**Hand-over after the visit to the pump and gearbox repairers**

They fit bearings, gears and couplings hot, today with a gas flame, and they ruin some. They want an induction bearing heater on wheels that one person pushes to the job. We expect to sell 500 a year. It is a middle-priced product: cost matters, but a burnt bearing costs them more.

**Work**
- Bores from 30 to 70 mm, outside up to 250 mm, width up to 100 mm.
- Up to 12 kg; up to 8 kg if the bore is under 65 mm, and up to 4 kg under 45 mm.
- Bearings are heated to 110 °C and must never pass 120 °C. Gears and couplings go to 200 °C.
- The heaviest piece should reach 110 °C in 15 minutes.
- Less than 2 mT of magnetism may stay in a bearing.

**Place and supply**
- Dry workshop with a level floor. Oil and grease drip from the work. It may run for an hour on end.
- Their outlets give 380 V, 50 Hz between two phases, through sockets for four flat pins to GB 1003. It may draw 8 A at most.
- The housing must be earthed.

**Size**
- It parks under a bench: at most 460 mm long, 320 mm wide and 420 mm high, without work and cord.
- At most 32 kg with everything that belongs to it, since two people lift it into a van.
- Loose accessories must travel with it. They lose anything that doesn't.

**Our maker**
A small sheet-metal shop that also winds transformers. At this volume there is no money for moulds or shaped press dies. Its press brake can't fold the second side of a U that is deeper than it is wide.

# The design

**What the work asks of the magnetic circuit**

The work is the single secondary turn of a transformer, so iron must pass through its bore. A 30 mm bore admits a square bar of at most 30/1.414 = 21 mm; a 65 mm bore admits 46 mm. The heaviest piece needs 12 kg × 460 J/kgK × 90 K / 900 s = 550 W.

1. **Three loose yokes, 45, 30 and 20 mm square.** Their diagonals are 63.6, 42.4 and 28.3 mm, for bores from 65, 45 and 30 mm. One 20 mm yoke would pass every bore, but has a fifth of the large one's section and would saturate on heavy work. The thin yokes still saturate at full voltage, so the controller must limit their current.

2. **The yoke lies loose on two upright poles.** A yoke hinged on one pole would spare the operator a lift. With 12 kg of work and 3.6 kg of yoke, its pivot would carry 15.6 × 9.81 × 0.1 m = 15 N m when swung out, and all three yokes would need a hinge end. Loose yokes need only a ground underside.

3. **A U-core with a coil on each leg.** The legs must rise past the work anyway. One coil on the bottom limb would need twice the 8 mm winding depth, about 19 mm with its bobbin and wrap, where the core stands 10 mm above the tray. Flux would also leak between the bare legs.

4. **2 × 310 turns in series.** That is 380/620 = 0.61 V a turn. With a stacking factor of 0.95, the 45 × 50 mm core runs at 0.613/(4.44 × 50 × 0.00214) = 1.29 T and the large yoke at 1.43 T. Beside the rivet holes these become 1.51 and 1.59 T, which leaves no room for fewer turns. The 1.7 mm wire carries 5.8/2.27 = 2.6 A/mm². At 0.23 m a turn the coils have about 1.1 ohm and lose 37 W cold at 5.8 A.

**Room for a 250 mm gear**

5. **Towers 111 mm apart, with the pole faces 140.5 mm above the saddle between them.** The worst piece for height has a bore just under 45 mm and hangs low on the 20 mm yoke. At 250 mm outside it clears the saddle by about 15 mm. The pole centres are 200 mm apart, so that each coil fits inside an 84.5 mm wide tower.

6. **Controls in front of the towers, under a sloping hood.** This keeps both circuit boards out from under the work and the keys in reach.

7. **Three castors: one swivelling in front, two fixed behind.** Three wheels stand without rocking. The work hangs 20 mm ahead of the rear axles, so its weight stays within the wheels.

**A metal housing that must not become a winding**

8. **Tower shell of 1.5 mm stainless 304.** Mild steel beside the poles would lead flux past the work and heat up.

9. **A 2 mm break round the shell.** Any closed metal ring round a leg is a shorted turn. Each cap is slit behind its pole, and a seam separates the back plate from saddle and inner walls. A 1.5 mm glass-epoxy strip and silicone fill the seam; silicone fills the slits too. Oil that runs into the break thus stays off switch and fuses. The core bolts run in insulating sleeves.

10. **An earth arm through the core's window.** The cord's earth wire runs forward through the window to a stud, and the arm leads back beside it. The pair encloses no iron.

11. **Saddle and left inner wall are one L; the right inner wall is separate.** As a U they would be 111 mm wide and over 130 mm deep, which the brake can't fold.

**Stopping at 110 °C and leaving no magnetism**

12. **A triac controls the coils, and a contactor isolates them.** A contactor alone would cut the current at any point of the wave and could leave the bearing magnetised. The triac can run the current down first. The contactor breaks both phases, even if the triac fails shorted. A 130 °C thermostat on each coil sits in the contactor's coil circuit, and a 152 °C thermal fuse in each coil's finish lead backs it up.

13. **A magnetic probe with a sprung tip.** The junction sits on a 3 mm disc at the end of a polyimide plunger, which keeps the body's heat from it. The spring presses it on the work with 0.77 N/mm × 2.5 mm = 1.9 N. A samarium-cobalt ring magnet holds the aluminium body, and a PEEK handle keeps fingers off it.

**Carrying it all**

14. **A folded tray of 2.5 mm steel is the chassis.** It takes clinch nuts for castors, tower shell and electrics. The side rims stop at the towers, so two ribs carry the stiffness on to the rear castors.

15. **A yoke store under the tray.** A 90 × 37 mm channel holds both spare yokes behind a hinged door with a thumb screw.

16. **Two straps for the large yoke.** It only rests on the poles and would slide off when the heater is tipped. On each tower a woven aramid strap turns with its sewn loop on a sleeve behind the yoke, which an M4 screw holds in a stainless bracket. It runs over the yoke, through a stainless bow in front and back to its two rings. Pulled to 100 N, the straps press the yoke down with 4 × 100 × 0.94 = 376 N. Oily faces with a friction of 0.1 would then hold 38 N, and the yoke weighs 35 N. That is barely enough on an assumed friction, and the rear runs pull less, since the strap rubs over the yoke's edges. The hold isn't shown: it has to be tested before release with oily faces, tipped every way, and the yoke needs end stops if it slips. Aramid bears a yoke still hot from work; a metal strap would be a shorted turn. Brackets and bows stand beside the caps' slits and don't bridge them. At work the straps hang behind the towers.

**How each family is made at 500 a year**

- Housing, tray and store: laser cut, folded, welded and powder coated. This needs no special dies and asks for straight bends with reliefs at their ends.
- Core and yokes: 0.35 mm electrical steel strips, sheared and punched, stacked and riveted. The pole faces and yoke undersides are ground flat within 0.02 mm, because a gap there costs current and hums.
- Coils: wound on glass-epoxy bobbins, varnished and baked.
- Insulating plates: routed or sawn from glass-epoxy.
- Panel: laser-cut acrylic under a polyester film.
- Heat sink: sawn from an aluminium extrusion, drilled, tapped and anodised.
- Probe: milled body; turned bush, plunger and handle.
- Bought: castors, hinge, contactor, triac, transformers, thermostats, fuses, switch, gland, plug, terminal strips, probe connector, magnet, yoke straps, key caps and fasteners.

**Order of assembly**

1. Weld and coat tray with store, tower shell, and hood. Insulate and seal the shell's seam, and screw the two straps into their brackets.
2. Bolt the clamps to the core, slide on the coils, wedge them and glue on the pole collars.
3. Set the core on the tray, where tongues on its clamps drop into slots, and bolt it from below. Fit the castors.
4. Fit and wire contactor, transformers and terminal strips while the tray is open.
5. Fit gland, fuses, switch and cord to the shell, lower it over the core and screw it down. Fill the gaps round the pole collars with silicone.
6. Equip the hood, stand it beside the tray, connect its two looms and close it with four screws. Seal its joint with the towers. Fit the plug.
7. Assemble the probe, stow the spare yokes, hang the door, lay on the large yoke and strap it down.

**Check against the brief**

| Target | Verdict |
|---|---|
| Bores 30 to 70 mm | Met; about 1.3 mm of play over the paint at the tightest, a 65 mm bore |
| Outside 250 mm | Met, 15 mm clear at worst |
| Width 100 mm | Met, 110.8 mm between coated towers |
| 12, 8 and 4 kg | Met for strength: 12 kg bends the large yoke at 0.4 MPa, 8 kg the medium one at 0.9 MPa, 4 kg the small one at 1.5 MPa, and the steel yields only above 300 MPa |
| 110 °C, never over 120 °C | To be tested; a light ring may reach an estimated 117 °C |
| 200 °C work | Probe materials chosen for it; heating to be tested |
| 12 kg in 15 minutes | To be tested; 550 W of 2,200 VA needs a power factor above 0.25 |
| Under 2 mT | To be tested |
| One hour's running | To be tested |
| One person pushes it | To be tested: it rolls on three 52 mm wheels, but has no handle, and its towers are only 318 mm high; if stooping to them hinders the push, it needs a push bar |
| Oil dripping from the work | Met at the break, the pole collars and the joint between hood and towers, which silicone fills; missed at the keys, which have open gaps round them |
| Supply, 8 A | GB 1003 plug: met. Current: rated 5.8 A, but to be tested with the thin yokes, where the controller must hold that limit |
| Earthed housing | Met by links to shell, tray, hood and heat sink; resistance to be tested |
| 460 × 320 × 420 mm | Met: 411 long over front wheel and gland, 287 wide over screw heads, 369 high |
| 32 kg | Not shown yet: a calculated 30 kg with all yokes, but without gloves, sling and their holder; to be weighed with them |
| Accessories on board | Met for the probe and the spare yokes; to be tested for the large one, which two straps tie down; missed for gloves and sling, which have no place yet |
| Middle price | Not costed; parts and the maker's hours have to be priced before release |
| No moulds or shaped dies; brake limit | Met; the probe's small U-shaped stirrup is 16 + 2 × 1.5 = 19 mm wide and 13 mm deep, so the brake can fold it too |

**Weak spots that I accept or that must change**

- Small bores heat more slowly, because their yokes saturate.
- A probe still hot from the last job can hide the slow rise of heavy cold work and cause a false fault. It must cool first.
- The hot work is unguarded, and people with pacemakers must keep away. Gloves for 200 °C work must have a place on the heater. This is missed: what holds them, and where they are clear of work, cord and switch, has to be worked out. The stray field must be measured to fix how far away those people must keep.
- The housing is only about IP20, so this is a dry-room machine. Oil runs down the towers and forward off the saddle, and would enter the 0.6 mm gaps round each pole collar, to the shell and to the pole, and the 0.6 mm joint between hood and towers. Silicone fills them all. It must be cut and renewed at the joint whenever the hood comes off, and round the collars whenever the shell does. Oil that runs on down the hood's slope can still enter the 0.4 mm gaps round the keys and reach the control board. This is missed: a thin silicone cover over the keys must close them.
- The operator lifts up to 15.6 kg of yoke and work by hand. A heat-resistant fabric sling, kept with the gloves, must let a hoist or a second person take the load. This is missed: how it grips the yoke has to be worked out, since beside 100 mm wide work it can pass under the yoke only over 73.5 − 50 = 23.5 mm on each side, up to the pole collar.
- The hood's looms hang in free loops so that it can be set aside. A further clip would hold them better but stop the hood coming off.

**Hot work to lift, and gloves to stow**

The model that follows has neither the sling nor a place for it and the gloves. Both hold up its release, since each keeps someone from harm, and so does the stray field until it is measured. Gloves, sling and what holds them, with any push bar and end stops, may add 32 − 30 = 2 kg. The model also lacks the cover over the keys, which must be added before release and weighs only a few grams.

design.py (build123d, millimetres) builds the pieces and their assembly, and ends with product, the parts list, where each made piece names the folder of its shop programs. Its other words: bodies: what moves as one, the first standing still; joins: how the copies of a body hold; joints: a tree, each at 0 in the pose drawn; after: joints that move first; holds_by: the pair that keeps a setting, or hand, or load; loose: taken away before the rest moves; stops: copies that meet at the end of a range; rolls: how it runs on the floor; springs: their two ends; cables: drawn only; order: each copy with the way it comes from, and how far; show: about six seconds of the product at work; comes_out: pulls right out; along: threaded on before the wire is fixed; carries: the load of its use; yearly: how many are made in a year; spec: the ratings, loads, sizes and flows of such a product; turn: leaves its place by turning; tools: tool points with their payload; harnesses: wires and cables with their ends, holds and runs, cut to length; tolerances: datums, sizes and fits that matter, by piece. Part 1 of 5:

FILE: design.py
"""Wheeled induction bearing heater, 2.2 kVA at 380 V between two phases."""
import math
from collections import namedtuple

from build123d import *


# Body; heights count from the tray's underside, y from the front wall
WIDTH = 280
LENGTH = 366
BASE_Z = 68  # the castors' height
RIM_H = 19
FRONT_H = 62
DECK_H = 115
KNEE_Y = 180  # where the slope meets the deck
TOWER_Y = 273
TOWER_H = 250
WORK_W = 110
TOWER_GAP = WORK_W + 1  # still clear after welding and coating
TRAY_T = 2.5  # tray, ribs, lugs and yoke store
SHEET = 1.5  # hood and towers
BEND_R = 1.5
SEAM = 0.6  # between covers that are not welded together, before coating
COAT_ROOM = 0.2  # what the powder coat takes from a hole
CORNER_GAP = 0.5  # between the rims at the tray's front corners
HOOD_FLANGE = 25  # the deck's rear edge is folded down, so that it bears a hand that leans on it
RELIEF = 3  # round-ended slots beside a flange
VENTS, VENT_PITCH, VENT_SLOT, VENTS_AT = 8, 8, (22, 4), (96, 185)  # slots in the floor behind the store, for air and the buzzer
CORNER_R = BEND_R + SHEET
TRAY_R = BEND_R + TRAY_T
FLOOR_Z = BASE_Z + TRAY_T
DECK_Z = BASE_Z + DECK_H
TOWER_W = (WIDTH - TOWER_GAP) / 2
BACK_Y = LENGTH - SHEET  # inner face of the back plate
COVER_Y = TOWER_Y + SHEET  # inner face of the front plate
COVER_L = BACK_Y - COVER_Y
RIM_END = COVER_Y - SEAM
SLOPE_ANGLE = math.degrees(math.atan2(DECK_H - FRONT_H, KNEE_Y))

# Fasteners, by thread diameter
PITCH = {2.5: 0.45, 3: 0.5, 4: 0.7}
CLEARANCE = {3: 3.4, 4: 4.5, 6: 6.6}
COVER_HOLE = 5.2  # for M4 screws across bends and welds
PAN_HEAD = {2.5: (5, 2.1), 3: (5.6, 2.4), 4: (8, 3.1)}  # ISO 7045: diameter, height
HEX_HEAD = {6: (10, 4), 8: (13, 5.3)}  # ISO 4017: across flats, height
HEX_NUT = {4: (7, 3.2), 8: (13, 6.8)}  # ISO 4032: across flats, height
BUTTON_HEAD = (10.5, 3.3, 4)  # ISO 7380, M6: diameter, height, socket
STOP_NUT = (10, 5.2, 7)  # ISO 7040, M6: across flats, height of the hexagon, height over the insert
WASHER = {3: (3.2, 7, 0.5), 4: (4.3, 9, 0.8), 6: (6.4, 12, 1.6), 8: (8.4, 16, 1.6)}  # ISO 7089: bore, outside, thickness
SPRING_WASHER = (8.1, 14.8, 2)  # DIN 127 B, M8, pressed flat
LOCK_WASHER = {4: (4.3, 8, 0.5, 11), 6: (6.4, 11, 0.7, 12)}  # DIN 6798 A, pressed flat: bore, outside, thickness, teeth; the core hums, so screws are locked
CURVED_WASHER = {2.5: (2.8, 5.5, 0.3), 3: (3.2, 6, 0.4)}  # DIN 137 A, pressed flat
CLINCH = {2.5: (4.2, 6.3, 1.5), 3: (4.2, 6.3, 1.5), 4: (5.4, 7.9, 2), 6: (8.7, 11, 4)}  # shank, body, height
CLINCH_SHANK_L = 0.9
RIVET_NUT_D, RIVET_NUT_L, RIVET_NUT_HEAD, RIVET_NUT_BORE = 6 + COAT_ROOM, 8.2, 9, 4.7  # M4, as set: the body has swollen to fill its hole
RIVET_NUT_COLLAR = (8, 1.2)  # the neck, folded behind the lug
RIVET_NUT_NECK = TRAY_T + RIVET_NUT_COLLAR[1]
RIVET_NUT_HEAD_T = TRAY_T - SHEET  # the head sets the hood flush with the rim
STANDOFF_AF, STANDOFF_L, STANDOFF_STUD, STANDOFF_DEPTH = 5.5, 10, 4, 6

# Hood and tower fixings
HOOD_SCREW_Y = (45, 236)
HOOD_SCREW_H = 26
LUG_W, LUG_BELOW, LUG_ABOVE = 24, 21, 8  # about the hood screw
LUG_X = WIDTH / 2 - 1.5 * TRAY_T  # lugs and ribs lie against the rims
RIB_Y, RIB_L = 200, 160  # it carries the rim on inside the towers to the rear castors
ARCH_W, ARCH_H = 200, 100  # opening for the leads in the front plate, under the deck
FOOT_W, FOOT_L, FOOT_HOLE_Y, FOOT_HOLES = 34, 17, 8.5, 17  # the front plate's feet, which carry the heater when it is lifted by its towers
FOOT_X = (ARCH_W + FOOT_W) / 2
BACK_FLANGE_W, BACK_FLANGE_H = 140, 24
BACK_SCREW_X, BACK_SCREW_H = 55, 14
BREAK = 2  # slit and insulated seam that keep the towers from being shorted turns
INSULATOR_W, INSULATOR_T = 6, 1.5  # silicone fills the rest of the break and keeps oil from the mains parts
HOOD_SEAL_LOW = 0.5  # the bead between hood and towers ends so far under the deck's top
BOW_X, BOW_Y, BOW_W, BOW_H, BOW_L = 78, 37.5, 24, 6.5, 10  # on the pole covers, bows before the yoke and brackets behind it, beside the slits, which they must not bridge
STRAP_BAR, STRAP_BAR_H = (6, 22), 7  # the sleeve in each bracket, on which a strap turns: outside and length, and height of its axis
STRAP_W, STRAP_T, STRAP_L = 20, 1.5, 230  # they tie the main yoke down when the heater is lifted
STRAP_RING, STRAP_RING_AT = (21, 10, 3), 100  # two D-rings, drawn as one: opening, and thickness

# Yoke store
STORE_Y, STORE_W, STORE_H, STORE_L = 78, 90, 37, 273
STORE_Z = BASE_Z - STORE_H
DOOR_X = -STORE_L / 2 - SEAM  # inner face of the door
DOOR_TOP_GAP = 1
HINGE_H = 20  # middle of hinge and catch above the store's underside
HINGE_RIVET = 2.5
DOOR_LUG_L, DOOR_LUG_W, DOOR_LUG_HOLE = 17, 16, 9
DOOR_OPEN, DOOR_AJAR = 181, 100  # folded back under the tray, and far enough to draw the yokes
DOOR_STOP, DOOR_STOP_REACH = (20, 10), 83  # it meets the door's free end, so that the door cannot lever its hinge off
CATCH_Y = STORE_Y + TRAY_T + DOOR_LUG_HOLE
CATCH_HEAD, CATCH_HEAD_H, CATCH_L = 12, 3.5, 12
STOWED_X, STOWED_PLAY = -12, 1  # the spare yokes lie close behind the door
GUIDE_X = DOOR_X + RIVET_NUT_HEAD_T + TRAY_T  # the guide begins at the door lug and keeps the yokes from getting behind it
GUIDE_Y, GUIDE_H = STORE_Y + TRAY_T + DOOR_LUG_L + SEAM, 24
FINGER_SLOT, FINGER_SLOT_AT, FINGER_H = (52, 52, 8), (104, 129), 12  # a finger pushes the yokes out from below, and passes under their end stop

# Core and yokes
POLE_X = 100
POLE_W = 45
POLE_D = 50  # thickness of the stack
POLE_PROUD = 5.5
CORE_Y = (TOWER_Y + LENGTH) / 2
CORE_L = 2 * POLE_X + POLE_W
CORE_LIFT = 10  # above the tray, clear of the nuts
CORE_Z = FLOOR_Z + CORE_LIFT
POLE_Z = BASE_Z + TOWER_H + POLE_PROUD
CORE_H = POLE_Z - CORE_Z
LAMINATION = 0.35  # upright sheets of core and yokes
GROUND_FLAT = 0.02  # of the faces where yoke and poles meet
CORE_PAD_W, CORE_PAD_X = 30, 97  # under each leg, beside the castor
CORE_BOLT_X = (-POLE_X, POLE_X)  # in the corners, where the iron is widest
CORE_HOLE = 10.5
SLEEVE_D, SLEEVE_BORE, SLEEVE_L = 10, 8.2, 56
BOLT_INSULATOR = (8.4, 20, 2)  # bore, outside, thickness
LINER_T, LINER_H = 0.5, 43
EARTH_TAB, EARTH_TAB_X = (16, 20), -55  # welded along the first few sheets of the bottom limb, so that it closes no turn with the rivets
CLAMP_T, CLAMP_R, CLAMP_H = 3, 3, 52
CLAMP_FOOT_W, CLAMP_FOOT_L, CLAMP_HOLE_X, CLAMP_HOLE_Y = 160, 24, 62, 14.5
CLAMP_BOLT_HOLE = 7.5  # wide, since the stack's thickness varies
PILOT_W, PILOT_H, PILOT_X = 12, 2.4, 94  # tongues under each clamp
PILOT_PLAY = (0.25, 0.9)  # in the tray's front slots, which place the core, and across the rear ones, which take up the stack's thickness
CLAMP_Y = POLE_D / 2 + LINER_T  # inner face of a clamp, from the middle of the core
MAIN_YOKE = 45
MEDIUM_YOKE, SMALL_YOKE = 30, 20  # in the store
MEDIUM_YOKE_Y, SMALL_YOKE_Y = 143, 110
STACK_RIVET, YOKE_RIVET = 6, 4  # flush, in the core and in the yokes; no glue would bear the hottest work
RIVET_PLAY, RIVET_HEAD = 0.1, 2  # on the hole, and the head in diameters
POLE_RIVET_DROP = (20, 110)  # under each pole face; they keep the leg's sheets from fanning out
LAP_RIVET_IN = 15.5  # from the bolt in each corner; they lock the laps before the poles are ground
YOKE_RIVET_X = (-POLE_X, -33, 33, POLE_X)  # the inner two hold the outer sheets where the work hangs

# Coils: 0.61 V a turn, 1.29 T in the core and 1.43 T in the main yoke; about 3 A with the sample, 5 A with the heaviest work
VOLTS, AMPS, HERTZ = 380, 5.8, 50
BOBBIN_PLAY, BOBBIN_R, BOBBIN_T, BOBBIN_L = 1, 2, 1.5, 188
BOBBIN_Z = CORE_Z + POLE_W  # it stands on the bottom limb
COIL_Z, COIL_L, COIL_BUILD = 152, 145, 8
COIL_TURNS, COIL_WIRE = 310, 1.7  # four layers on each leg
WRAP_T = 0.5
COIL_OVER = BOBBIN_PLAY + BOBBIN_T + COIL_BUILD + WRAP_T  # from the leg to the outside of the wrap
COIL_SIDE, COIL_FRONT = POLE_W / 2 + COIL_OVER, POLE_D / 2 + COIL_OVER
CHEEK_T, CHEEK_RIM, CHEEK_PLAY = 2, 10.5, 0.2
LEAD_HOLE, LEAD_X, LEAD_R = 4, 6, 10  # start and finish leave through the lower cheek, and the finish turns up in front
LEAD_Y = POLE_D / 2 + BOBBIN_PLAY + BOBBIN_T + COIL_BUILD / 2 + 0.5
WEDGE_W, WEDGE_L = 25, 80  # dressed to the gap that the stack leaves
COLLAR_RIM, COLLAR_R, COLLAR_T, COLLAR_LEAD = 4, 3, 6, 1.5  # the bevelled foot of each pole tip
COLLAR_PLAY = 0.6  # the collar centres the cover and insulates it from the pole
GLUE_GAP = 0.1
THERMOSTAT, THERMOSTAT_LEADS, CASE_R = (4, 8, 20), 3, 1  # on the side that faces the work
THERMOSTAT_X = POLE_X - COIL_SIDE - THERMOSTAT[0] / 2
THERMAL_FUSE, THERMAL_FUSE_LEADS = (8, 6, 20), 4  # in the finish lead of each coil
HOT_SPOT_Z = 260  # thermostat and thermal fuse lie at one height, so that the thermostat opens first
BAND_W, LEAD_BAND_Z = 12, 172  # glass tape ties them and their leads to the coil
FINISH_X = POLE_X + LEAD_X - 2 * LEAD_R
FINISH_Y = CORE_Y - POLE_D / 2 - BOBBIN_PLAY - BOBBIN_T - CHEEK_RIM - LEAD_HOLE / 2
THERMAL_FUSE_X, THERMAL_FUSE_Y = FINISH_X - THERMAL_FUSE_LEADS / 2, CORE_Y - COIL_FRONT - THERMAL_FUSE[1] / 2

# Sample workpiece
RING_BORE, RING_D, RING_W, RING_X = 65, 80, 30, -13
RING_LAND_D, RING_LAND_X = 77, 19
RING_GROOVE_X, RING_GROOVE_W, RING_GROOVE_D = 23, 3, 73
RING_Z = POLE_Z + MAIN_YOKE - math.sqrt(RING_BORE**2 - MAIN_YOKE**2) / 2  # it hangs on the yoke's upper edges

# Castors
WHEEL_D, WHEEL_W, WHEEL_HUB, AXLE_D = 52, 21, 24, 6
TREAD_R = 50  # crown of the tread
FORK_T, FORK_TOP, FORK_TIP_R = 2, 40, 7.5
BEAD_W, BEAD_H, BEAD_END = 9, 1, 11  # pressed into each leg, between axle and crown
CASTOR_PLATE, CASTOR_HOLES = (64, 46), (48, 28)  # of the swivel castor
BRACKET_HOLES = 28  # two bolts through the crown of a fixed castor, tightened before its wheel goes in
AXLE_BUSH = (6.2, 8, WHEEL_HUB)  # bore, outside, length; the axle bolt clamps it between the legs
RACE_H, KING_PIN, TRAIL = 8, 8, 23
FRONT_CASTOR_Y, FRONT_CASTOR_TURN = 27, -8
REAR_CASTOR_X, REAR_CASTOR_Y = 120, 340
AXLE_DROP = BASE_Z - WHEEL_D / 2

# On the slope: x, and s measured up the slope from its front edge
SINK_X, SINK_S = -70, 118
SINK_W, SINK_L, SINK_H, SINK_BASE = 76, 88, 19, 4
FINS, FIN_PITCH, FIN_T, END_FIN_T = 10, 6.7, 1.3, 2
SINK_SCREWS = (10 * FIN_PITCH, 76)
SINK_OPENING = (56, 77)  # the sink lifts out with triac and trigger board on it
SINK_EARTH_AT, SINK_EARTH_TURN = (3 * FIN_PITCH, 4), 68  # M4 screw of its earth wire
TRIAC_AT = (-FIN_PITCH, -16)  # its screw, from the middle of the sink
TRIAC_W, TRIAC_L, TRIAC_H, TRIAC_TAB, TRIAC_HOLE_Y = 15.3, 20.5, 4.5, 1.5, 3.7  # TOP3 case
TRIAC_PITCH, TRIAC_LEG_Y, TRIAC_LEG_HOLE = 5.45, 22, 1.7
TRIGGER_BOARD = (54, 72)
TRIGGER_HOLES, TRIGGER_S = (6 * FIN_PITCH, 59), -1.5
TRIAC_LEGS_AT = (-TRIAC_AT[0], TRIAC_AT[1] + TRIAC_LEG_Y - TRIGGER_S)  # on the trigger board, which lies upside down
TRIGGER_PADS = {"load": (19.5, 9), "live": (2, 23), "phase": (2, 30.5)}  # soldered wires; the other phase comes only for the varistor
WIRE_HOLE = 2.15  # plated, for 1.5 mm2
TRIGGER_PLUG = (8, -31)  # its pins lie along y
BOARD_T, BOARD_HOLE = 1.6, 3.2
PANEL_X, PANEL_S = 66.5, 119
PANEL_W, PANEL_L, PANEL_T = 66, 86, 3
FILM_T = 0.2
PANEL_SCREWS = (58, 78)
PANEL_OPENING = (48, 66)
WINDOW, WINDOW_S = (39, 15), 20
KEY, KEY_PITCH, KEY_S = (9, 8.5), (23, 11.5), -9.5
KEY_H, KEY_SOCKET, KEY_PLAY, KEY_TRAVEL = 6.5, 3.6, 0.4, 0.25
KEY_GRIP, KEY_RIM, KEY_RIM_T = 0.04, 1, 0.8  # a cap is tight on its stem, and its rim shuts it in under the panel
CONTROL_PLUGS = {"Supply": (6, -35), "Firing": (-27.5, -18), "Sensor": (-27.5, -4), "Thermocouple": (-21, -34)}  # under the board, pins along y
SOCKET_S, SOCKET_HOLE = 62, 12.2 + COAT_ROOM  # GX12 panel hole

# Labels
WARNING_LABEL, WARNING_AT = (84, 76), (80, 229)
DATA_LABEL, DATA_AT = (54, 49), (236, 148.5)

# Magnetic probe
PROBE_AT, PROBE_TURN = (6.5, 235), 12
PROBE_W, PROBE_L, PROBE_H, PROBE_R = 16, 22, 17, 1
PROBE_LEAD_H = 11.5
PIVOT_Y, PIVOT_H, PIVOT_D = 6, 11.5, 2
MAGNET_X, MAGNET_Y = -1.8, -3  # off centre, so that the tip reaches a small bearing's inner ring beside the yoke
MAGNET_D, MAGNET_BORE, MAGNET_H = 10, 4, 8
MAGNET_POCKET, PIVOT_HOLE, STIRRUP_HOLE = MAGNET_D + 2 * GLUE_GAP, PIVOT_D + 0.1, PIVOT_D + 0.2
TIP_D, TIP_T = 3, 0.3  # the junction's disc; a plunger presses it on the work and keeps the body's heat from it
PLUNGER_D, PLUNGER_NOSE_H, PLUNGER_BORE, PLUNGER_PORT = 3.8, 4, 1.5, 2  # the wires rise in the bore and leave through the port
PLUNGER_OUT, PLUNGER_IN = 1, 0.5  # its travel to each side of the sole
SPRING_D, SPRING_WIRE, SPRING_COILS, SPRING_FREE, SPRING_L = 5, 0.4, 3, 6, 3.5  # 1.9 N on the work
SPRING_SEAT, SPRING_SEAT_H, WIRE_ROOM, WIRE_ROOM_H = 5.5, 16, 8, 14.5  # bores above the magnet
PLUNGER_HEAD_Z, SPRING_Z = MAGNET_H + PLUNGER_OUT, SPRING_SEAT_H - SPRING_L
PLUNGER_PORT_Z = (PLUNGER_HEAD_Z + SPRING_Z) / 2
STIRRUP_T, STIRRUP_W, STIRRUP_H = 1.5, 10, 9.5  # its top above the pivot
HANDLE_D, HANDLE_L, HANDLE_BALL, HANDLE_LEAN = 5.5, 20, 8.5, 12
HANDLE_STUD, HANDLE_STUD_L, HANDLE_THREAD_L, HANDLE_HOLE_L = 2.5, 8, 7.5, 9
SHEATH_D, SHEATH_L = 3.8, 33  # its end, from the body
PROBE_WIRE = 2.8
TYPE_K_CORE = 0.5  # over the insulation
PROBE_WIRE_IN = 2  # its PFA jacket runs through the crimp into the body
BUSH_AF, BUSH_HEX, BUSH_BARREL, BUSH_BARREL_L = 6, 2, (3.9, 4.7), 5  # the lead's bush: its hexagon, and its barrel's bore and outside
BUSH_THREAD, BUSH_PITCH, BUSH_IN, BUSH_BORE, BUSH_NECK, BUSH_NECK_L, BUSH_LEAD = 5, 0.5, 4, 3, 4.2, 1, 0.3
BUSH_CRIMP, BUSH_CRIMP_L, BUSH_CRIMP_TAPER = (3.4, 4.3), 3, 0.5  # the barrel is crimped onto sheath and jacket
SPIRAL_D, SPIRAL_TURNS = 8.5, 39.5
LEAD_TAIL = (((-4, 49, 191), (-0.3, -0.1, 1)), ((-9, 51, 215), (0, 0.5, 1)), ((-4, 76, 229), (0.2, 1, 0.4)))  # points and directions from the plug up to the coil
SPIRAL_SPINE = ((-7, 91, 244), (-10.5, 70, 240.5), (-17.5, 57.5, 224), (-21.5, 59, 202), (-15, 73, 179), (5, 87, 162))

# Mains parts
CORD_D = 8
CORD_L, CORD_INSIDE = 1480, 26  # from the plug to the gland, and its sheath inside the back plate
PLUG_AT, PLUG_TILT = (-109, 4, 21.8), 127
PLUG_L, PLUG_W, PLUG_H, PLUG_OFFSET = 56, 43, 22, -2
PLUG_ENTRY = 6  # depth of the cord grip
PLUG_WALL, PLUG_TERMINAL = 3, 6
PLUG_PIN, PLUG_PIN_X, PLUG_PIN_Y = (10, 2, 19), 13, 12  # four flat pins, GB 1003: earth and three phases, of which the two at the sides feed the heater
INLET_Z = 155  # gland, fuses and switch in the back plate
GLAND_X, FUSE_X, SWITCH_X = -44, (-17, 8), 38
GLAND_HOLE, FUSE_HOLE = 16.2 + COAT_ROOM, 15.2 + COAT_ROOM
HOLDER_D, HOLDER_L, HOLDER_THREAD_L, HOLDER_RIM, HOLDER_RIM_H = 15, 36, 10, 18, 3
FUSE_D, FUSE_L, FUSE_CAP_THREAD = 6.3, 32, 10
FUSE_TAB, FUSE_TAB_X = (0.8, 6.3, 8), 4  # push-on tabs, DIN 46244: thickness, width, length
TRANSFORMER_AT = (90, 208)  # its wires stay clear of the tower shell's foot as that comes down
TRANSFORMER, TRANSFORMER_FEET, TRANSFORMER_FOOT_T = (43, 20, 35), 52, 0.8  # EI41 core in a channel frame
TRANSFORMER_COIL, TRANSFORMER_TAB_X = (28, 36, 21), 8
SECONDARY_TAB, PRIMARY_TAB = TRANSFORMER_TABS = (0.8, 2.8, 7), (0.8, 4.8, 7)  # DIN 46244, of two widths, so that the 12 V pair does not fit the primary
SENSOR_AT = (50, 255)  # current transformer on the right coil's lead
SENSOR_W, SENSOR_T, SENSOR_WINDOW, SENSOR_AXIS_H = 24, 12, 9, 14
SENSOR_FEET, SENSOR_FOOT_T, SENSOR_LEAD_X = 33, 2, 2
STUD_L, STUD_FLANGE = 12, (5.5, 1)  # M4 weld studs
EARTH_SEAT_H = STUD_FLANGE[1] + WASHER[4][2]  # a washer on the flange seats the whole ring terminal
EYE_T = 0.8  # thickness of a ring terminal
TRAY_STUDS_AT, TRAY_STUD_PITCH = (-110, 215), 14  # each earth wire has a stud and a nut to itself, in reach with the hood off
HOOD_STUD_X, HOOD_STUD_Y, SHELL_STUD_Z = (-104, -40), 214, 125
ARM_X, ARM_Z = -31, 131  # a channel on the back plate brings the cord's earth stud forward over the core to the arch
ARM_W, ARM_H, ARM_L, ARM_NECK, ARM_TAB_H, ARM_STUD_H = 20, 9, 96, 26, 18, 11
WING_L, WING_W, WING_Y = 36, 14, 283  # a wing on its neck bears the wires from the fuses
MAINS_WIRE, COIL_LEAD, THERMOSTAT_LEAD = 3.2, 3, 1.2  # over the insulation
SPLICE_Z = (198, 218)  # insulated butt splices on the thermal fuse's leads, staggered between the two bands
LIMB_TAPE_X, LIMB_TAPE_AT = (-49, -5), (30, 302)  # glass tape holds the thermostats' leads on the core's bottom limb

# Tie bridges: a web between two slots, for a heat-stabilised cable tie; each has a place and the heading of its wires
TIE_SLOT, TIE_WEB = (6, 2.5), 3
TRAY_TIES = {"left coil": (-78, 250, 90), "right coil": (2, 266, 0), "primary 1": (28, 283, 0), "primary 2": (64, 283, 0), "thermostats": (26, 232, 90)}
ARM_TIES = {"earth": (ARM_X, 304, 90), "feed": (sum(FUSE_X) / 2, WING_Y, 90)}

# The hood's two looms, each with a free length between a P-clip under the deck and one on the tray
Loom = namedtuple("Loom", "side clip hood_x tray_x loop_y free")  # loop_y: middle of its loop on the floor
MAINS_LOOM, SIGNAL_LOOM = LOOMS = Loom(-1, clip=8, hood_x=-70, tray_x=-40, loop_y=105, free=310), Loom(1, clip=5, hood_x=45, tray_x=35, loop_y=100, free=340)
HOOD_CLIP_Y, TRAY_CLIP_Y, HOOD_LIFT = 195, 135, 150
LOOP_X, LOOP_DROP = 98, 40  # the loops stay well inside the rims, and fall this far as they turn behind the hood's clips
FIRING_CLIP, FIRING_CLIP_AT = 3, (-10, 95)  # under the slope, between the boards
CLIP_W, CLIP_T, CLIP_HOLE, CLIP_STUD_X, CLIP_END = 10, 1.2, 4.4, 13, 18

# Mini contactor
CONTACTOR_AT = (-10, 215)
CONTACTOR_FOOT, CONTACTOR_BODY, CONTACTOR_NOSE = (45, 58, 4), (45, 40, 45), (45, 18, 57)
CONTACTOR_HOLES = (35, 50)  # two, across the diagonal
CONTACTOR_POLES, CONTACTOR_PITCH = 5, 8.5  # three main contacts, an auxiliary one and the coil
CONTACTOR_MOUTH, CONTACTOR_MOUTH_Z = (7, 9, 4.5), 34
CONTACTOR_PAIR = 4  # two like wires lie this far apart under one pressure plate
CONTACTOR_WELL, CONTACTOR_WELL_Y = (6.5, 5), 14.5  # of the terminal screws

# Mains rocker switch
SWITCH_L = 32  # rim length, in front of the panel
SWITCH_W = 25  # rim width
SWITCH_RIM = 2.2  # rim thickness
SWITCH_CUT_L = 30.2  # cut-out length
SWITCH_CUT_W = 22.2  # cut-out width
SWITCH_PANEL_MIN = 0.8  # thinnest panel
SWITCH_PANEL_MAX = 3  # thickest panel
SWITCH_DEPTH = 17  # body depth behind the panel's front, without the tabs
SWITCH_TILT = 8  # tilt of the rocker to either side
SWITCH_TAB_W, SWITCH_TAB_T = 6.3, 0.8  # push-on tabs, DIN 46244
SWITCH_TAB_L = 9  # length of the tabs
TAB_HOLE, TAB_HOLE_IN = 1.7, 3.6  # detent hole, and its place from the tip
SWITCH_TABS = [[0, -5.5], [0, 5.5], [10, -5.5], [10, 5.5]]  # tabs' places, x and y

# Cable gland M16 x 1.5
GLAND_D = 16  # entry thread, major diameter
GLAND_TL = 8  # length of the entry thread, from the hexagon
GLAND_RING = 1  # sealing ring under the hexagon, squeezed
GLAND_S = 19  # spanner size of body and dome nut
GLAND_H = 23  # height above the panel, tightened
GLAND_HEX = 5.5  # top of the body's hexagon above the panel
GLAND_NECK = 16.1  # neck inside the dome nut
GLAND_NECK_H = 0.66 * GLAND_H  # its top above the panel
GLAND_SEAL = 13.2  # outside of the seal
GLAND_CMAX = CORD_D  # the seal, closed on the cord
GLAND_GRIP = 13  # middle of the seal above the panel
GLAND_NS = 22  # spanner size of the locknut
GLAND_NT = 5  # thickness of the locknut
GLAND_PANEL = SHEET  # panel between sealing ring and locknut, as drawn

# Terminal strips: each wire has a ferrule and a screw to itself, and the sensors' strip stands well apart
Strip = namedtuple("Strip", "name at ferrule")  # ferrule: its outside
MAINS_STRIP, SIGNAL_STRIP = STRIPS = Strip("Terminal strip", at=(-70, 215), ferrule=2), Strip("Signal terminal strip", at=(40, 195), ferrule=1.1)
STRIP_POLES, STRIP_PITCH, STRIP_W, STRIP_H, STRIP_HOLE = 4, 8, 16.5, 13, 2.7
STRIP_TUBE, STRIP_BORE = 4.4, 2.8
STRIP_SCREW, STRIP_SCREW_L, STRIP_SCREW_Y, STRIP_HEAD, STRIP_HEAD_H, STRIP_POINT = 2.5, 6.7, 4.2, 4, 1.8, 0.3
STRIP_FLOOR, STRIP_ROOF, STRIP_GAP, STRIP_MOUTH = 1.2, 0.8, 1, 2  # plastic under and over a tube, air between poles, plastic beyond a tube
STRIP_AXIS_H = STRIP_FLOOR + STRIP_TUBE / 2
STRIP_BED_H = STRIP_AXIS_H - STRIP_BORE / 2  # the bottom of the bore, on which the ferrules lie

# Tactile switch
TACT_W = 6  # body, both ways
TACT_H = 13  # height of the button's top over the board
TACT_HB = 3.5  # height of the body over the board
TACT_BUTTON = 3.5  # button diameter
TACT_PX = 6.5  # terminals apart along x
TACT_PY = 4.5  # terminals apart along y
TACT_HOLE = 1.1  # hole in the board
TACT_LEG = 0.7  # terminal width
TACT_PIN = 3.5  # terminal length below the board's top
TACT_SPAN = 7  # width over the terminals

# Probe socket, GX12
SOCKET_RING = 2  # pins on the circle
SOCKET_PC = 5.4  # pins' circle
SOCKET_PIND = 1  # pin diameter
SOCKET_THREAD = 12  # thread, pitch 1 mm
SOCKET_FRONT = 9.5  # from the panel's back to the front end
SOCKET_FLANGE = 15  # flange diameter
SOCKET_FT = 2  # flange thickness
SOCKET_REAR = 12  # diameter behind the flange
SOCKET_BACK = 6.5  # from the panel's back to the insert's end
SOCKET_CUP = 3.5  # length of the solder cups
SOCKET_L = 19.5  # length overall
SOCKET_INSIDE = 9.6  # bore for the plug
SOCKET_NUT = 14  # nut across flats
SOCKET_NUTT = 2  # nut thickness

# Probe plug, GX12
GX_RING = 2  # contacts on the circle
GX_PC = 5.4  # contacts' circle
GX_PIND = 1  # pin diameter of the socket
GX_THREAD = 12  # ring thread, pitch 1 mm
GX_RINGD = 14  # ring diameter
GX_RINGZ = 3.5  # from the front end to the ring
GX_STOP = 8.5  # from the front end to the socket's end, plugged in
GX_SLEEVE = 9.3  # diameter that enters the socket
GX_BODY = 11.5  # body diameter
GX_L = 30  # length without cable
GX_ROOM = 18  # from the front end to where the lead's sheath begins
GX_CABLE = PROBE_WIRE  # the clamp, closed on the lead

# Butt hinge of the store door
HINGE_L = 30  # length along the pin
HINGE_W = 22  # width, open flat
HINGE_T = 0.9  # leaf thickness
HINGE_K = 3.7  # knuckle diameter
HINGE_PIN = 1.9  # pin diameter
HINGE_N = 3  # knuckles
HINGE_HOLE = 2.7  # rivet hole
HINGE_HX = [6.6, 6.6]  # each hole of a leaf: from the pin's axis
HINGE_HY = [-10, 10]  # each hole of a leaf: along the pin, from the middle

HINGE_OFFSET = HINGE_K / 2 - HINGE_T  # the leaves lie outside the door and the rear wall, the knuckle in the corner between them
HINGE_X = DOOR_X - TRAY_T + HINGE_OFFSET
HINGE_Y = STORE_Y + STORE_W - HINGE_OFFSET
DOOR_STOP_X = HINGE_X + HINGE_OFFSET + DOOR_STOP_REACH * math.tan(math.radians(DOOR_OPEN))

UP = (Align.CENTER, Align.CENTER, Align.MIN)
DOWN = (Align.CENTER, Align.CENTER, Align.MAX)
STANDING = (Align.CENTER, Align.MIN)
SIDES = (-1, 1)


def grid(pitch, about=(0, 0)):
    """Four points on a rectangle."""
    return [(about[0] + i * pitch[0] / 2, about[1] + j * pitch[1] / 2) for i in SIDES for j in SIDES]


CASTOR_BOLTS = grid(CASTOR_HOLES, (0, FRONT_CASTOR_Y)) + grid((2 * REAR_CASTOR_X, BRACKET_HOLES), (0, REAR_CASTOR_Y))
CLAMP_BOLTS = [(i * CLAMP_HOLE_X, CORE_Y + j * (CLAMP_Y - CLAMP_HOLE_Y)) for j in SIDES for i in SIDES]
FOOT_SCREWS = [(i * FOOT_X + j * FOOT_HOLES / 2, TOWER_Y - FOOT_HOLE_Y) for i in SIDES for j in SIDES]
CONTACTOR_FIXINGS = grid(CONTACTOR_HOLES, CONTACTOR_AT)[::3]
STRIP_FIXINGS = [(strip.at[0] + s * (STRIP_POLES / 2 - 1) * STRIP_PITCH, strip.at[1]) for strip in STRIPS for s in SIDES]
TRANSFORMER_FIXINGS = [(TRANSFORMER_AT[0] + s * TRANSFORMER_FEET / 2, TRANSFORMER_AT[1]) for s in SIDES]
SENSOR_FIXINGS = [(SENSOR_AT[0], SENSOR_AT[1] + s * SENSOR_FEET / 2) for s in SIDES]
TRAY_NUTS = TRANSFORMER_FIXINGS + SENSOR_FIXINGS
KEYS = [(i * KEY_PITCH[0] / 2, KEY_S + j * KEY_PITCH[1]) for i in SIDES for j in (1, 0, -1)]
SINK_HOLES = [*grid(SINK_SCREWS), *grid(TRIGGER_HOLES, (0, TRIGGER_S)), TRIAC_AT]
YOKE_RIVETS = {size: [(x, 0, size / 2) for x in YOKE_RIVET_X] for size in (MAIN_YOKE, MEDIUM_YOKE, SMALL_YOKE)}
LEG_RIVETS = [*((POLE_X, CORE_H - drop) for drop in POLE_RIVET_DROP), (POLE_X, POLE_W / 2 + LAP_RIVET_IN), (POLE_X - LAP_RIVET_IN, POLE_W / 2)]
POLE_RIVETS = [*((s * x, 0, z) for s in SIDES for x, z in LEG_RIVETS), (0, 0, POLE_W / 2)]  # in line with the flux, so that next to none passes between them
KEY_NAMES = ["down key", "mode key", "start key", "up key", "set key", "stop key"]

# Where the modules sit
ON_SLOPE = Pos(0, 0, BASE_Z + FRONT_H) * Rot(SLOPE_ANGLE, 0, 0)
FLIP = Rot(0, 180, 0)
AT_SINK = ON_SLOPE * Pos(SINK_X, SINK_S)
AT_TRIAC = AT_SINK * Pos(*TRIAC_AT) * FLIP
AT_TRIGGER = AT_SINK * Pos(0, TRIGGER_S, -STANDOFF_L) * FLIP
AT_PANEL = ON_SLOPE * Pos(PANEL_X, PANEL_S)
AT_CONTROL = AT_PANEL * Pos(0, 0, -SHEET - STANDOFF_L - BOARD_T)
AT_SOCKET = ON_SLOPE * Pos(0, SOCKET_S, -SHEET)
AT_PROBE_PLUG = AT_SOCKET * Pos(0, 0, 1)
AT_PROBE = Pos(*PROBE_AT, DECK_Z) * Rot(0, 0, PROBE_TURN)
AT_TIP = AT_PROBE * Pos(MAGNET_X, MAGNET_Y)
AT_SHEATH = AT_PROBE * Pos(MAGNET_X, -PROBE_L / 2, PROBE_LEAD_H) * Rot(90, 0, 0)
AT_PIVOT = AT_PROBE * Pos(0, PIVOT_Y, PIVOT_H)
AT_STIRRUP = AT_PIVOT * Rot(HANDLE_LEAN, 0, 0)
AT_PLUG = Pos(*PLUG_AT) * Rot(PLUG_TILT, 0, 0)
AT_GLAND, *AT_FUSES, AT_SWITCH = (Pos(x, LENGTH, INLET_Z) * Rot(-90, 0, 0) * Rot(0, 0, -90) for x in (GLAND_X, *FUSE_X, SWITCH_X))
AT_MAINS_STRIP, AT_SIGNAL_STRIP = (Pos(*strip.at, FLOOR_Z) for strip in STRIPS)
AT_STRIP_SCREWS = [Pos(*p, FLOOR_Z + STRIP_FLOOR + STRIP_TUBE + STRIP_ROOF) for p in STRIP_FIXINGS]
AT_TRANSFORMER = Pos(*TRANSFORMER_AT, FLOOR_Z)
AT_SENSOR = Pos(*SENSOR_AT, FLOOR_Z)
AT_CONTACTOR = Pos(*CONTACTOR_AT, FLOOR_Z)
AT_FORK = Pos(0, FRONT_CASTOR_Y, BASE_Z) * Rot(0, 0, FRONT_CASTOR_TURN)
AT_FRONT_WHEEL = AT_FORK * Pos(0, -TRAIL, -AXLE_DROP)
AT_AXLE_NUTS, AT_AXLE_BOLTS = ([Pos(i * (REAR_CASTOR_X + j * (WHEEL_HUB / 2 + FORK_T)), REAR_CASTOR_Y, WHEEL_D / 2) * Rot(0, i * j * 90, 0) for i in SIDES] for j in SIDES)
AT_FIXED_LEAF = Plane((HINGE_X, HINGE_Y + HINGE_K / 2, STORE_Z + HINGE_H), (-1, 0, 0), (0, -1, 0)).location
AT_DOOR_LEAF = Plane((HINGE_X - HINGE_K / 2, HINGE_Y, STORE_Z + HINGE_H), (0, -1, 0), (1, 0, 0)).location
AT_DOOR_LUG = Pos(DOOR_X + RIVET_NUT_HEAD_T, CATCH_Y, STORE_Z + HINGE_H)
AT_ARM = Pos(ARM_X, BACK_Y, ARM_Z)
AT_STRAP_NUTS, AT_STRAP_SCREWS = ([Pos(i * (BOW_X + j * (STRAP_BAR[1] / 2 + SHEET)), CORE_Y + BOW_Y, BASE_Z + TOWER_H + STRAP_BAR_H) * Rot(0, i * j * 90, 0) for i in SIDES] for j in SIDES)
AT_TRAY_STUDS = [Pos(*TRAY_STUDS_AT, FLOOR_Z) * Pos(k * TRAY_STUD_PITCH, 0) for k in (-1, 0, 1)]
AT_HOOD_STUDS = [Pos(x, HOOD_STUD_Y, DECK_Z - SHEET) * FLIP for x in HOOD_STUD_X]
STUDS = {  # each earth stud, and the turn of its ring terminal
    "tray to hood": (AT_TRAY_STUDS[1], -90),
    "cord": (AT_ARM * Pos(0, -ARM_L, ARM_STUD_H) * Rot(90, 0, 0), 180),
    "hood": (AT_HOOD_STUDS[0], -90),
    "core": (Pos(EARTH_TAB_X, CORE_Y - POLE_D / 2, BOBBIN_Z + EARTH_TAB[1] - EARTH_TAB[0] / 2) * Rot(90, 0, 0), -150),
    "tray to core": (AT_TRAY_STUDS[2], 90),
    "tray to shell": (AT_TRAY_STUDS[0], 90),
    "shell": (Pos(-FOOT_X, TOWER_Y, SHELL_STUD_Z) * Rot(90, 0, 0), -90),
    "hood to sink": (AT_HOOD_STUDS[1], -90),
}
AT_STUDS = [at for at, _ in STUDS.values()]
AT_TERMINALS = {name: at * Pos(0, 0, EARTH_SEAT_H) * Rot(0, 0, turn) for name, (at, turn) in STUDS.items()}
AT_SINK_EARTH = AT_SINK * Pos(*SINK_EARTH_AT) * FLIP
AT_TERMINALS["sink"] = AT_SINK_EARTH * Pos(0, 0, LOCK_WASHER[4][2]) * Rot(0, 0, SINK_EARTH_TURN)
AT_EARTH_SCREW = AT_TERMINALS["sink"] * Pos(0, 0, EYE_T)
AT_EARTH_WASHERS = [at * Pos(0, 0, EARTH_SEAT_H + EYE_T) for at in AT_STUDS]
AT_HOOD_SCREWS = [Pos(s * WIDTH / 2, y, BASE_Z + HOOD_SCREW_H) * Rot(0, s * 90, 0) for s in SIDES for y in HOOD_SCREW_Y]
AT_CASTOR_BOLTS = [Pos(*p, BASE_Z - FORK_T) * FLIP for p in CASTOR_BOLTS]
AT_CLAMP_BOLTS = [Pos(*p, BASE_Z - WASHER[6][2]) * FLIP for p in CLAMP_BOLTS]
AT_TOWER_SCREWS = [Pos(*p, FLOOR_Z + SHEET) for p in FOOT_SCREWS] + [Pos(s * BACK_SCREW_X, LENGTH, BASE_Z + BACK_SCREW_H) * Rot(-90, 0, 0) for s in SIDES]
AT_TRAY_CLIPS = [Pos(loom.tray_x, TRAY_CLIP_Y, FLOOR_Z + STUD_FLANGE[1]) * Rot(0, 0, 90 + loom.side * 90) for loom in LOOMS]
AT_HOOD_CLIPS = [Pos(loom.hood_x, HOOD_CLIP_Y, DECK_Z - SHEET - STUD_FLANGE[1]) * Rot(180, 0, 90 + loom.side * 90) for loom in LOOMS]
AT_FIRING_CLIP = ON_SLOPE * Pos(*FIRING_CLIP_AT, -SHEET - STUD_FLANGE[1]) * Rot(180, 0, -90)
AT_CLIP_EYES = [at * Pos(CLIP_STUD_X, 0) for at in (*AT_TRAY_CLIPS, *AT_HOOD_CLIPS, AT_FIRING_CLIP)]
AT_CLIP_NUTS = [at * Pos(0, 0, 2 * CLIP_T + WASHER[4][2]) for at in AT_CLIP_EYES]
AT_CONTACTOR_SCREWS = [Pos(*p, FLOOR_Z + CONTACTOR_FOOT[2] + WASHER[4][2]) for p in CONTACTOR_FIXINGS]
AT_TRANSFORMER_SCREWS = [Pos(*p, FLOOR_Z + TRANSFORMER_FOOT_T) for p in TRANSFORMER_FIXINGS]
AT_SENSOR_SCREWS = [Pos(*p, FLOOR_Z + SENSOR_FOOT_T + WASHER[3][2]) for p in SENSOR_FIXINGS]
AT_SINK_SCREWS = [AT_SINK * Pos(*p, -SHEET) * FLIP for p in grid(SINK_SCREWS)]
AT_TRIAC_SCREW = AT_TRIAC * Pos(0, 0, TRIAC_TAB + WASHER[3][2])
AT_PANEL_SCREWS = [AT_PANEL * Pos(*p, PANEL_T + FILM_T + WASHER[3][2]) for p in grid(PANEL_SCREWS)]
AT_BOARD_SCREWS = [AT_TRIGGER * Pos(*p, BOARD_T) for p in grid(TRIGGER_HOLES)] + [AT_CONTROL * Pos(*p) * FLIP for p in grid(PANEL_SCREWS)]
ON_LOCK = {d: Pos(0, 0, sizes[2]) for d, sizes in {**CURVED_WASHER, **LOCK_WASHER}.items()}  # from a seat to the head above it
AT_CORE_NUTS, AT_CORE_BOLTS = ([Pos(x, CORE_Y + s * (CLAMP_Y + CLAMP_T), CORE_Z + POLE_W / 2) * Rot(-s * 90, 0, 0) for x in CORE_BOLT_X] for s in SIDES)

def folded(plane, corners, t, r=BEND_R):
    """Section of bent sheet. The corners lie on its outer face and turn left."""
    outer = [Vector(c) for c in corners]
    normals = [Vector(0, 0, 1).cross(b - a).normalized() for a, b in zip(outer, outer[1:])]
    inner = [p + (m + n) * (t / (1 + m.dot(n))) for p, m, n in zip(outer, normals[:1] + normals, normals + normals[-1:])]
    with BuildSketch(plane) as section:
        Polygon(*outer, *inner[::-1], align=None)
        for points, radius in ((inner, r), (outer, r + t)):
            for p in points[1:-1]:
                fillet(section.vertices().sort_by_distance(p)[0], radius)
    return section.sketch


def round_leg(inside, outside):
    """A band round a core leg, between two distances from the bobbin's bore."""
    with BuildSketch() as band:
        for grow, mode in ((outside, Mode.ADD), (inside, Mode.SUBTRACT)):
            RectangleRounded(POLE_W + 2 * (BOBBIN_PLAY + grow), POLE_D + 2 * (BOBBIN_PLAY + grow), BOBBIN_R + grow, mode=mode)
    return band.sketch


def collar_outline(play):
    with BuildSketch() as outline:
        RectangleRounded(POLE_W + 2 * (COLLAR_RIM + play), POLE_D + 2 * (COLLAR_RIM + play), COLLAR_R + play)
    return outline.sketch


def tie_slots(ties, origin=(0, 0)):
    """The two slots of each tie bridge."""
    with BuildSketch() as slots:
        with Locations(*[Pos(x - origin[0], y - origin[1]) * Rot(0, 0, heading) for x, y, heading in ties.values()]):
            with GridLocations(0, TIE_WEB + TIE_SLOT[1], 1, 2):
                SlotOverall(*TIE_SLOT)
    return slots.sketch


def tower_outline(bottom):
    """The U of the two towers, seen from the front."""
    with BuildSketch(Plane.XZ) as outline:
        with Locations((0, bottom)):
            Rectangle(WIDTH, TOWER_H - bottom, align=STANDING)
        fillet(outline.vertices().group_by(Axis.Y)[-1], CORNER_R)
        with Locations((0, DECK_H)):
            RectangleRounded(TOWER_GAP, TOWER_H, BEND_R, align=STANDING, mode=Mode.SUBTRACT)
    return outline.sketch


# ---- Base and yoke store


def make_base_tray():
    half, rim = WIDTH / 2, RIM_H - SEAM
    with BuildPart() as tray:
        extrude(folded(Plane.XZ.offset(-TRAY_R), [(-half, rim), (-half, 0), (half, 0), (half, rim)], TRAY_T), amount=RIM_END - TRAY_R, dir=(0, 1, 0))
        extrude(folded(Plane.YZ, [(0, rim), (0, 0), (BACK_Y - SEAM, 0)], TRAY_T), amount=half - TRAY_R, both=True)
        with BuildSketch(Plane.XY.offset(TRAY_R)):  # the rims close the front corners above a bend relief
            Rectangle(WIDTH, TRAY_T, align=STANDING)
            with Locations(*[(s * (half - TRAY_T / 2), TRAY_T + CORNER_GAP) for s in SIDES]):
                Rectangle(TRAY_T, TRAY_R, align=STANDING)
        extrude(amount=rim - TRAY_R)
        with BuildSketch():  # the floor runs on inside the tower shell
            with Locations((0, RIM_END + RELIEF)):
                Rectangle(WIDTH - 2 * (SHEET + SEAM), COVER_L - RELIEF, align=STANDING)
        extrude(amount=TRAY_T)
        with BuildSketch():  # reliefs at the ends of the rims and beside the back flange
            with Locations(*[(s * half, RIM_END + RELIEF / 2) for s in SIDES]):
                SlotCenterToCenter(2 * TRAY_R + RELIEF / 3, RELIEF)
            with Locations((0, BACK_Y)):
                Rectangle(BACK_FLANGE_W, 2 * TRAY_R)
                with GridLocations(BACK_FLANGE_W + RELIEF, 0, 2, 1):
                    SlotCenterToCenter(2 * TRAY_R + RELIEF / 3, RELIEF, rotation=90)
        extrude(amount=TRAY_T, mode=Mode.SUBTRACT)
        extrude(folded(Plane.YZ, [(CORE_Y, 0), (BACK_Y, 0), (BACK_Y, BACK_FLANGE_H)], TRAY_T), amount=BACK_FLANGE_W / 2, both=True)
        with BuildSketch():
            for points, d in ((CASTOR_BOLTS, CLINCH[6][0]), (CLAMP_BOLTS, CLAMP_BOLT_HOLE), (FOOT_SCREWS + CONTACTOR_FIXINGS, CLINCH[4][0]), (TRAY_NUTS, CLINCH[3][0]), (STRIP_FIXINGS, CLINCH[2.5][0])):
                with Locations(*points):
                    Circle(d / 2)
            for side, play in zip(SIDES, PILOT_PLAY):
                with Locations(*[(s * PILOT_X, CORE_Y + side * (CLAMP_Y + CLAMP_T / 2)) for s in SIDES]):
                    Rectangle(PILOT_W + 2 * play, CLAMP_T + 2 * play)
            with Locations(VENTS_AT):
                with GridLocations(VENT_PITCH, 0, VENTS, 1):
                    SlotOverall(*VENT_SLOT, rotation=90)
            add(tie_slots(TRAY_TIES))
        extrude(amount=TRAY_T, mode=Mode.SUBTRACT)
        with BuildSketch(Plane.XZ.offset(-BACK_Y)):
            with Locations(*[(s * BACK_SCREW_X, BACK_SCREW_H) for s in SIDES]):
                Circle(CLINCH[4][0] / 2)
        extrude(amount=TRAY_T, mode=Mode.SUBTRACT)
    return tray.part


def make_hood_lug():
    with BuildPart() as lug:
        with BuildSketch(Plane.YZ) as outline:
            with Locations((0, -LUG_BELOW)):
                Rectangle(LUG_W, LUG_BELOW + LUG_ABOVE, align=STANDING)
            fillet(outline.vertices().group_by(Axis.Y)[-1], 5)
            Circle(RIVET_NUT_D / 2, mode=Mode.SUBTRACT)
        extrude(amount=TRAY_T / 2, both=True)
    return lug.part


def make_tray_rib():
    with BuildPart() as rib:
        with BuildSketch(Plane.YZ) as outline:
            with Locations((RIB_Y + RIB_L, RIM_H - SEAM)):
                Rectangle(RIB_L, RIM_H - SEAM - HOOD_SCREW_H + LUG_BELOW, align=Align.MAX)
                Rectangle(RIB_Y + RIB_L - RIM_END - RELIEF, RIM_H - SEAM - TRAY_T, align=Align.MAX)  # behind the rim it stands on the floor
            fillet(outline.vertices().group_by(Axis.Y)[-1], 5)
        extrude(amount=TRAY_T / 2, both=True)
        with Locations((0, HOOD_SCREW_Y[1], HOOD_SCREW_H)):
            add(make_hood_lug())
    return rib.part


def make_store_channel():
    with BuildPart() as channel:
        extrude(folded(Plane.YZ, [(0, STORE_H), (0, 0), (STORE_W, 0), (STORE_W, STORE_H)], TRAY_T), amount=STORE_L / 2, both=True)
        with BuildSketch(Plane.XZ.offset(-STORE_W)):
            with Locations(*[(HINGE_X + x, HINGE_H + z) for x, z in zip(HINGE_HX, HINGE_HY)]):
                Circle(HINGE_HOLE / 2)
        extrude(amount=TRAY_T, mode=Mode.SUBTRACT)
        with BuildSketch():
            with Locations((FINGER_SLOT_AT[0], FINGER_SLOT_AT[1] - STORE_Y)):
                RectangleRounded(*FINGER_SLOT)
        extrude(amount=TRAY_T, mode=Mode.SUBTRACT)
    return channel.part


def make_store_guide():
    front, end = GUIDE_Y - TRAY_T, STOWED_X + CORE_L / 2 + STOWED_PLAY + TRAY_T
    with BuildPart() as guide:
        extrude(folded(Plane.XY, [(GUIDE_X, front), (end, front), (end, STORE_Y + STORE_W - TRAY_T)], TRAY_T), amount=GUIDE_H)
        with BuildSketch(Plane.YZ.offset(end)):  # the end stop bridges the finger slot
            with Locations((GUIDE_Y + 2 * TRAY_R, 0)):
                RectangleRounded(STORE_W, 2 * FINGER_H, RELIEF, align=(Align.MIN, Align.CENTER))
        extrude(amount=-TRAY_T, mode=Mode.SUBTRACT)
    return guide.part


def make_store_end():
    with BuildPart() as end:
        with BuildSketch(Plane.YZ) as outline:
            Rectangle(STORE_W, STORE_H, align=Align.MIN)
            fillet(outline.vertices().group_by(Axis.Y)[0], TRAY_R)
        extrude(amount=TRAY_T)
    return end.part


def make_store_door():
    with BuildPart() as door:
        with BuildSketch(Plane.YZ) as outline:
            Rectangle(HINGE_Y - (HINGE_K + SEAM) / 2 - STORE_Y, STORE_H - DOOR_TOP_GAP, align=Align.MIN)
            fillet(outline.vertices().group_by(Axis.X)[0], TRAY_R)
            with Locations(*[(HINGE_Y - STORE_Y - y, HINGE_H + z) for y, z in zip(HINGE_HX, HINGE_HY)]):
                Circle(HINGE_HOLE / 2, mode=Mode.SUBTRACT)
            with Locations((CATCH_Y - STORE_Y, HINGE_H)):
                Circle(COVER_HOLE / 2, mode=Mode.SUBTRACT)
        extrude(amount=-TRAY_T)
    return door.part


def make_door_lug():
    with BuildPart() as lug:
        with BuildSketch(Plane.YZ) as outline:
            with Locations((-DOOR_LUG_HOLE, 0)):
                Rectangle(DOOR_LUG_L, DOOR_LUG_W, align=(Align.MIN, Align.CENTER))
            fillet(outline.vertices().group_by(Axis.X)[-1], 4)
            Circle(RIVET_NUT_D / 2, mode=Mode.SUBTRACT)
        extrude(amount=TRAY_T)
    return lug.part


def make_door_stop():
    with BuildPart() as stop:
        with BuildSketch(Plane.YZ) as outline:
            Rectangle(*DOOR_STOP, align=Align.MAX)
            fillet(outline.vertices().group_by(Axis.Y)[0], 4)
        extrude(amount=TRAY_T)
    return stop.part


# ---- Tower shell, of austenitic sheet: mild steel would lead a third of the flux past the work and grow hot


def make_tower_front():
    with BuildPart() as front:
        extrude(tower_outline(TRAY_T), amount=-SHEET)
        with BuildSketch(Plane.XZ):
            RectangleRounded(ARCH_W, 2 * ARCH_H, 10)
            Rectangle(WIDTH, 2 * RIM_H)  # clear of rims and ribs
        extrude(amount=-SHEET, mode=Mode.SUBTRACT)
        for s in SIDES:
            extrude(folded(Plane.YZ.offset(s * FOOT_X), [(-FOOT_L, TRAY_T), (SHEET, TRAY_T), (SHEET, 2 * RIM_H)], SHEET), amount=FOOT_W / 2, both=True)
        with Locations(*[(x, y - TOWER_Y, TRAY_T + SHEET) for x, y in FOOT_SCREWS]):
            Hole(COVER_HOLE / 2)
    return front.part


def make_tower_back():
    with BuildPart() as back:
        extrude(tower_outline(0), amount=SHEET)
        with BuildSketch(Plane.XZ):
            with Locations(*[(s * BACK_SCREW_X, BACK_SCREW_H) for s in SIDES]):
                Circle(COVER_HOLE / 2)
            for x, d in ((GLAND_X, GLAND_HOLE), *((x, FUSE_HOLE) for x in FUSE_X)):
                with Locations((x, INLET_Z - BASE_Z)):
                    Circle(d / 2)
            with Locations((SWITCH_X, INLET_Z - BASE_Z)):
                Rectangle(SWITCH_CUT_W + COAT_ROOM, SWITCH_CUT_L + COAT_ROOM)
        extrude(amount=SHEET, mode=Mode.SUBTRACT)
    return back.part


def make_right_pole_cover():
    with BuildPart() as cover:
        extrude(folded(Plane.XZ, [(WIDTH / 2 - POLE_X, 0), (WIDTH / 2 - POLE_X, TOWER_H), (TOWER_GAP / 2 - POLE_X, TOWER_H)], SHEET), amount=COVER_L / 2, both=True)
        with BuildSketch(Plane.XY.offset(TOWER_H)):
            add(collar_outline(COLLAR_PLAY))
            Rectangle(BREAK, COVER_L, align=STANDING)  # slit behind the pole
            with Locations((0, COVER_L / 2 - BREAK)):  # room for the seam insulator
                Rectangle(TOWER_W, BREAK, align=(Align.MAX, Align.MIN))
        extrude(amount=-SHEET, mode=Mode.SUBTRACT)
    return cover.part


def make_left_pole_cover():
    with BuildPart() as cover:
        mirror(make_right_pole_cover(), about=Plane.YZ)
    return cover.part


def make_saddle():
    """Floor between the towers with the left inner wall; a U this deep would strike the brake's punch."""
    side = TOWER_GAP / 2 + SHEET
    with BuildPart() as saddle:
        extrude(folded(Plane.XZ, [(-side, TOWER_H - DECK_H - SHEET), (-side, -SHEET), (side, -SHEET)], SHEET), amount=COVER_L - BREAK, dir=(0, 1, 0))
    return saddle.part
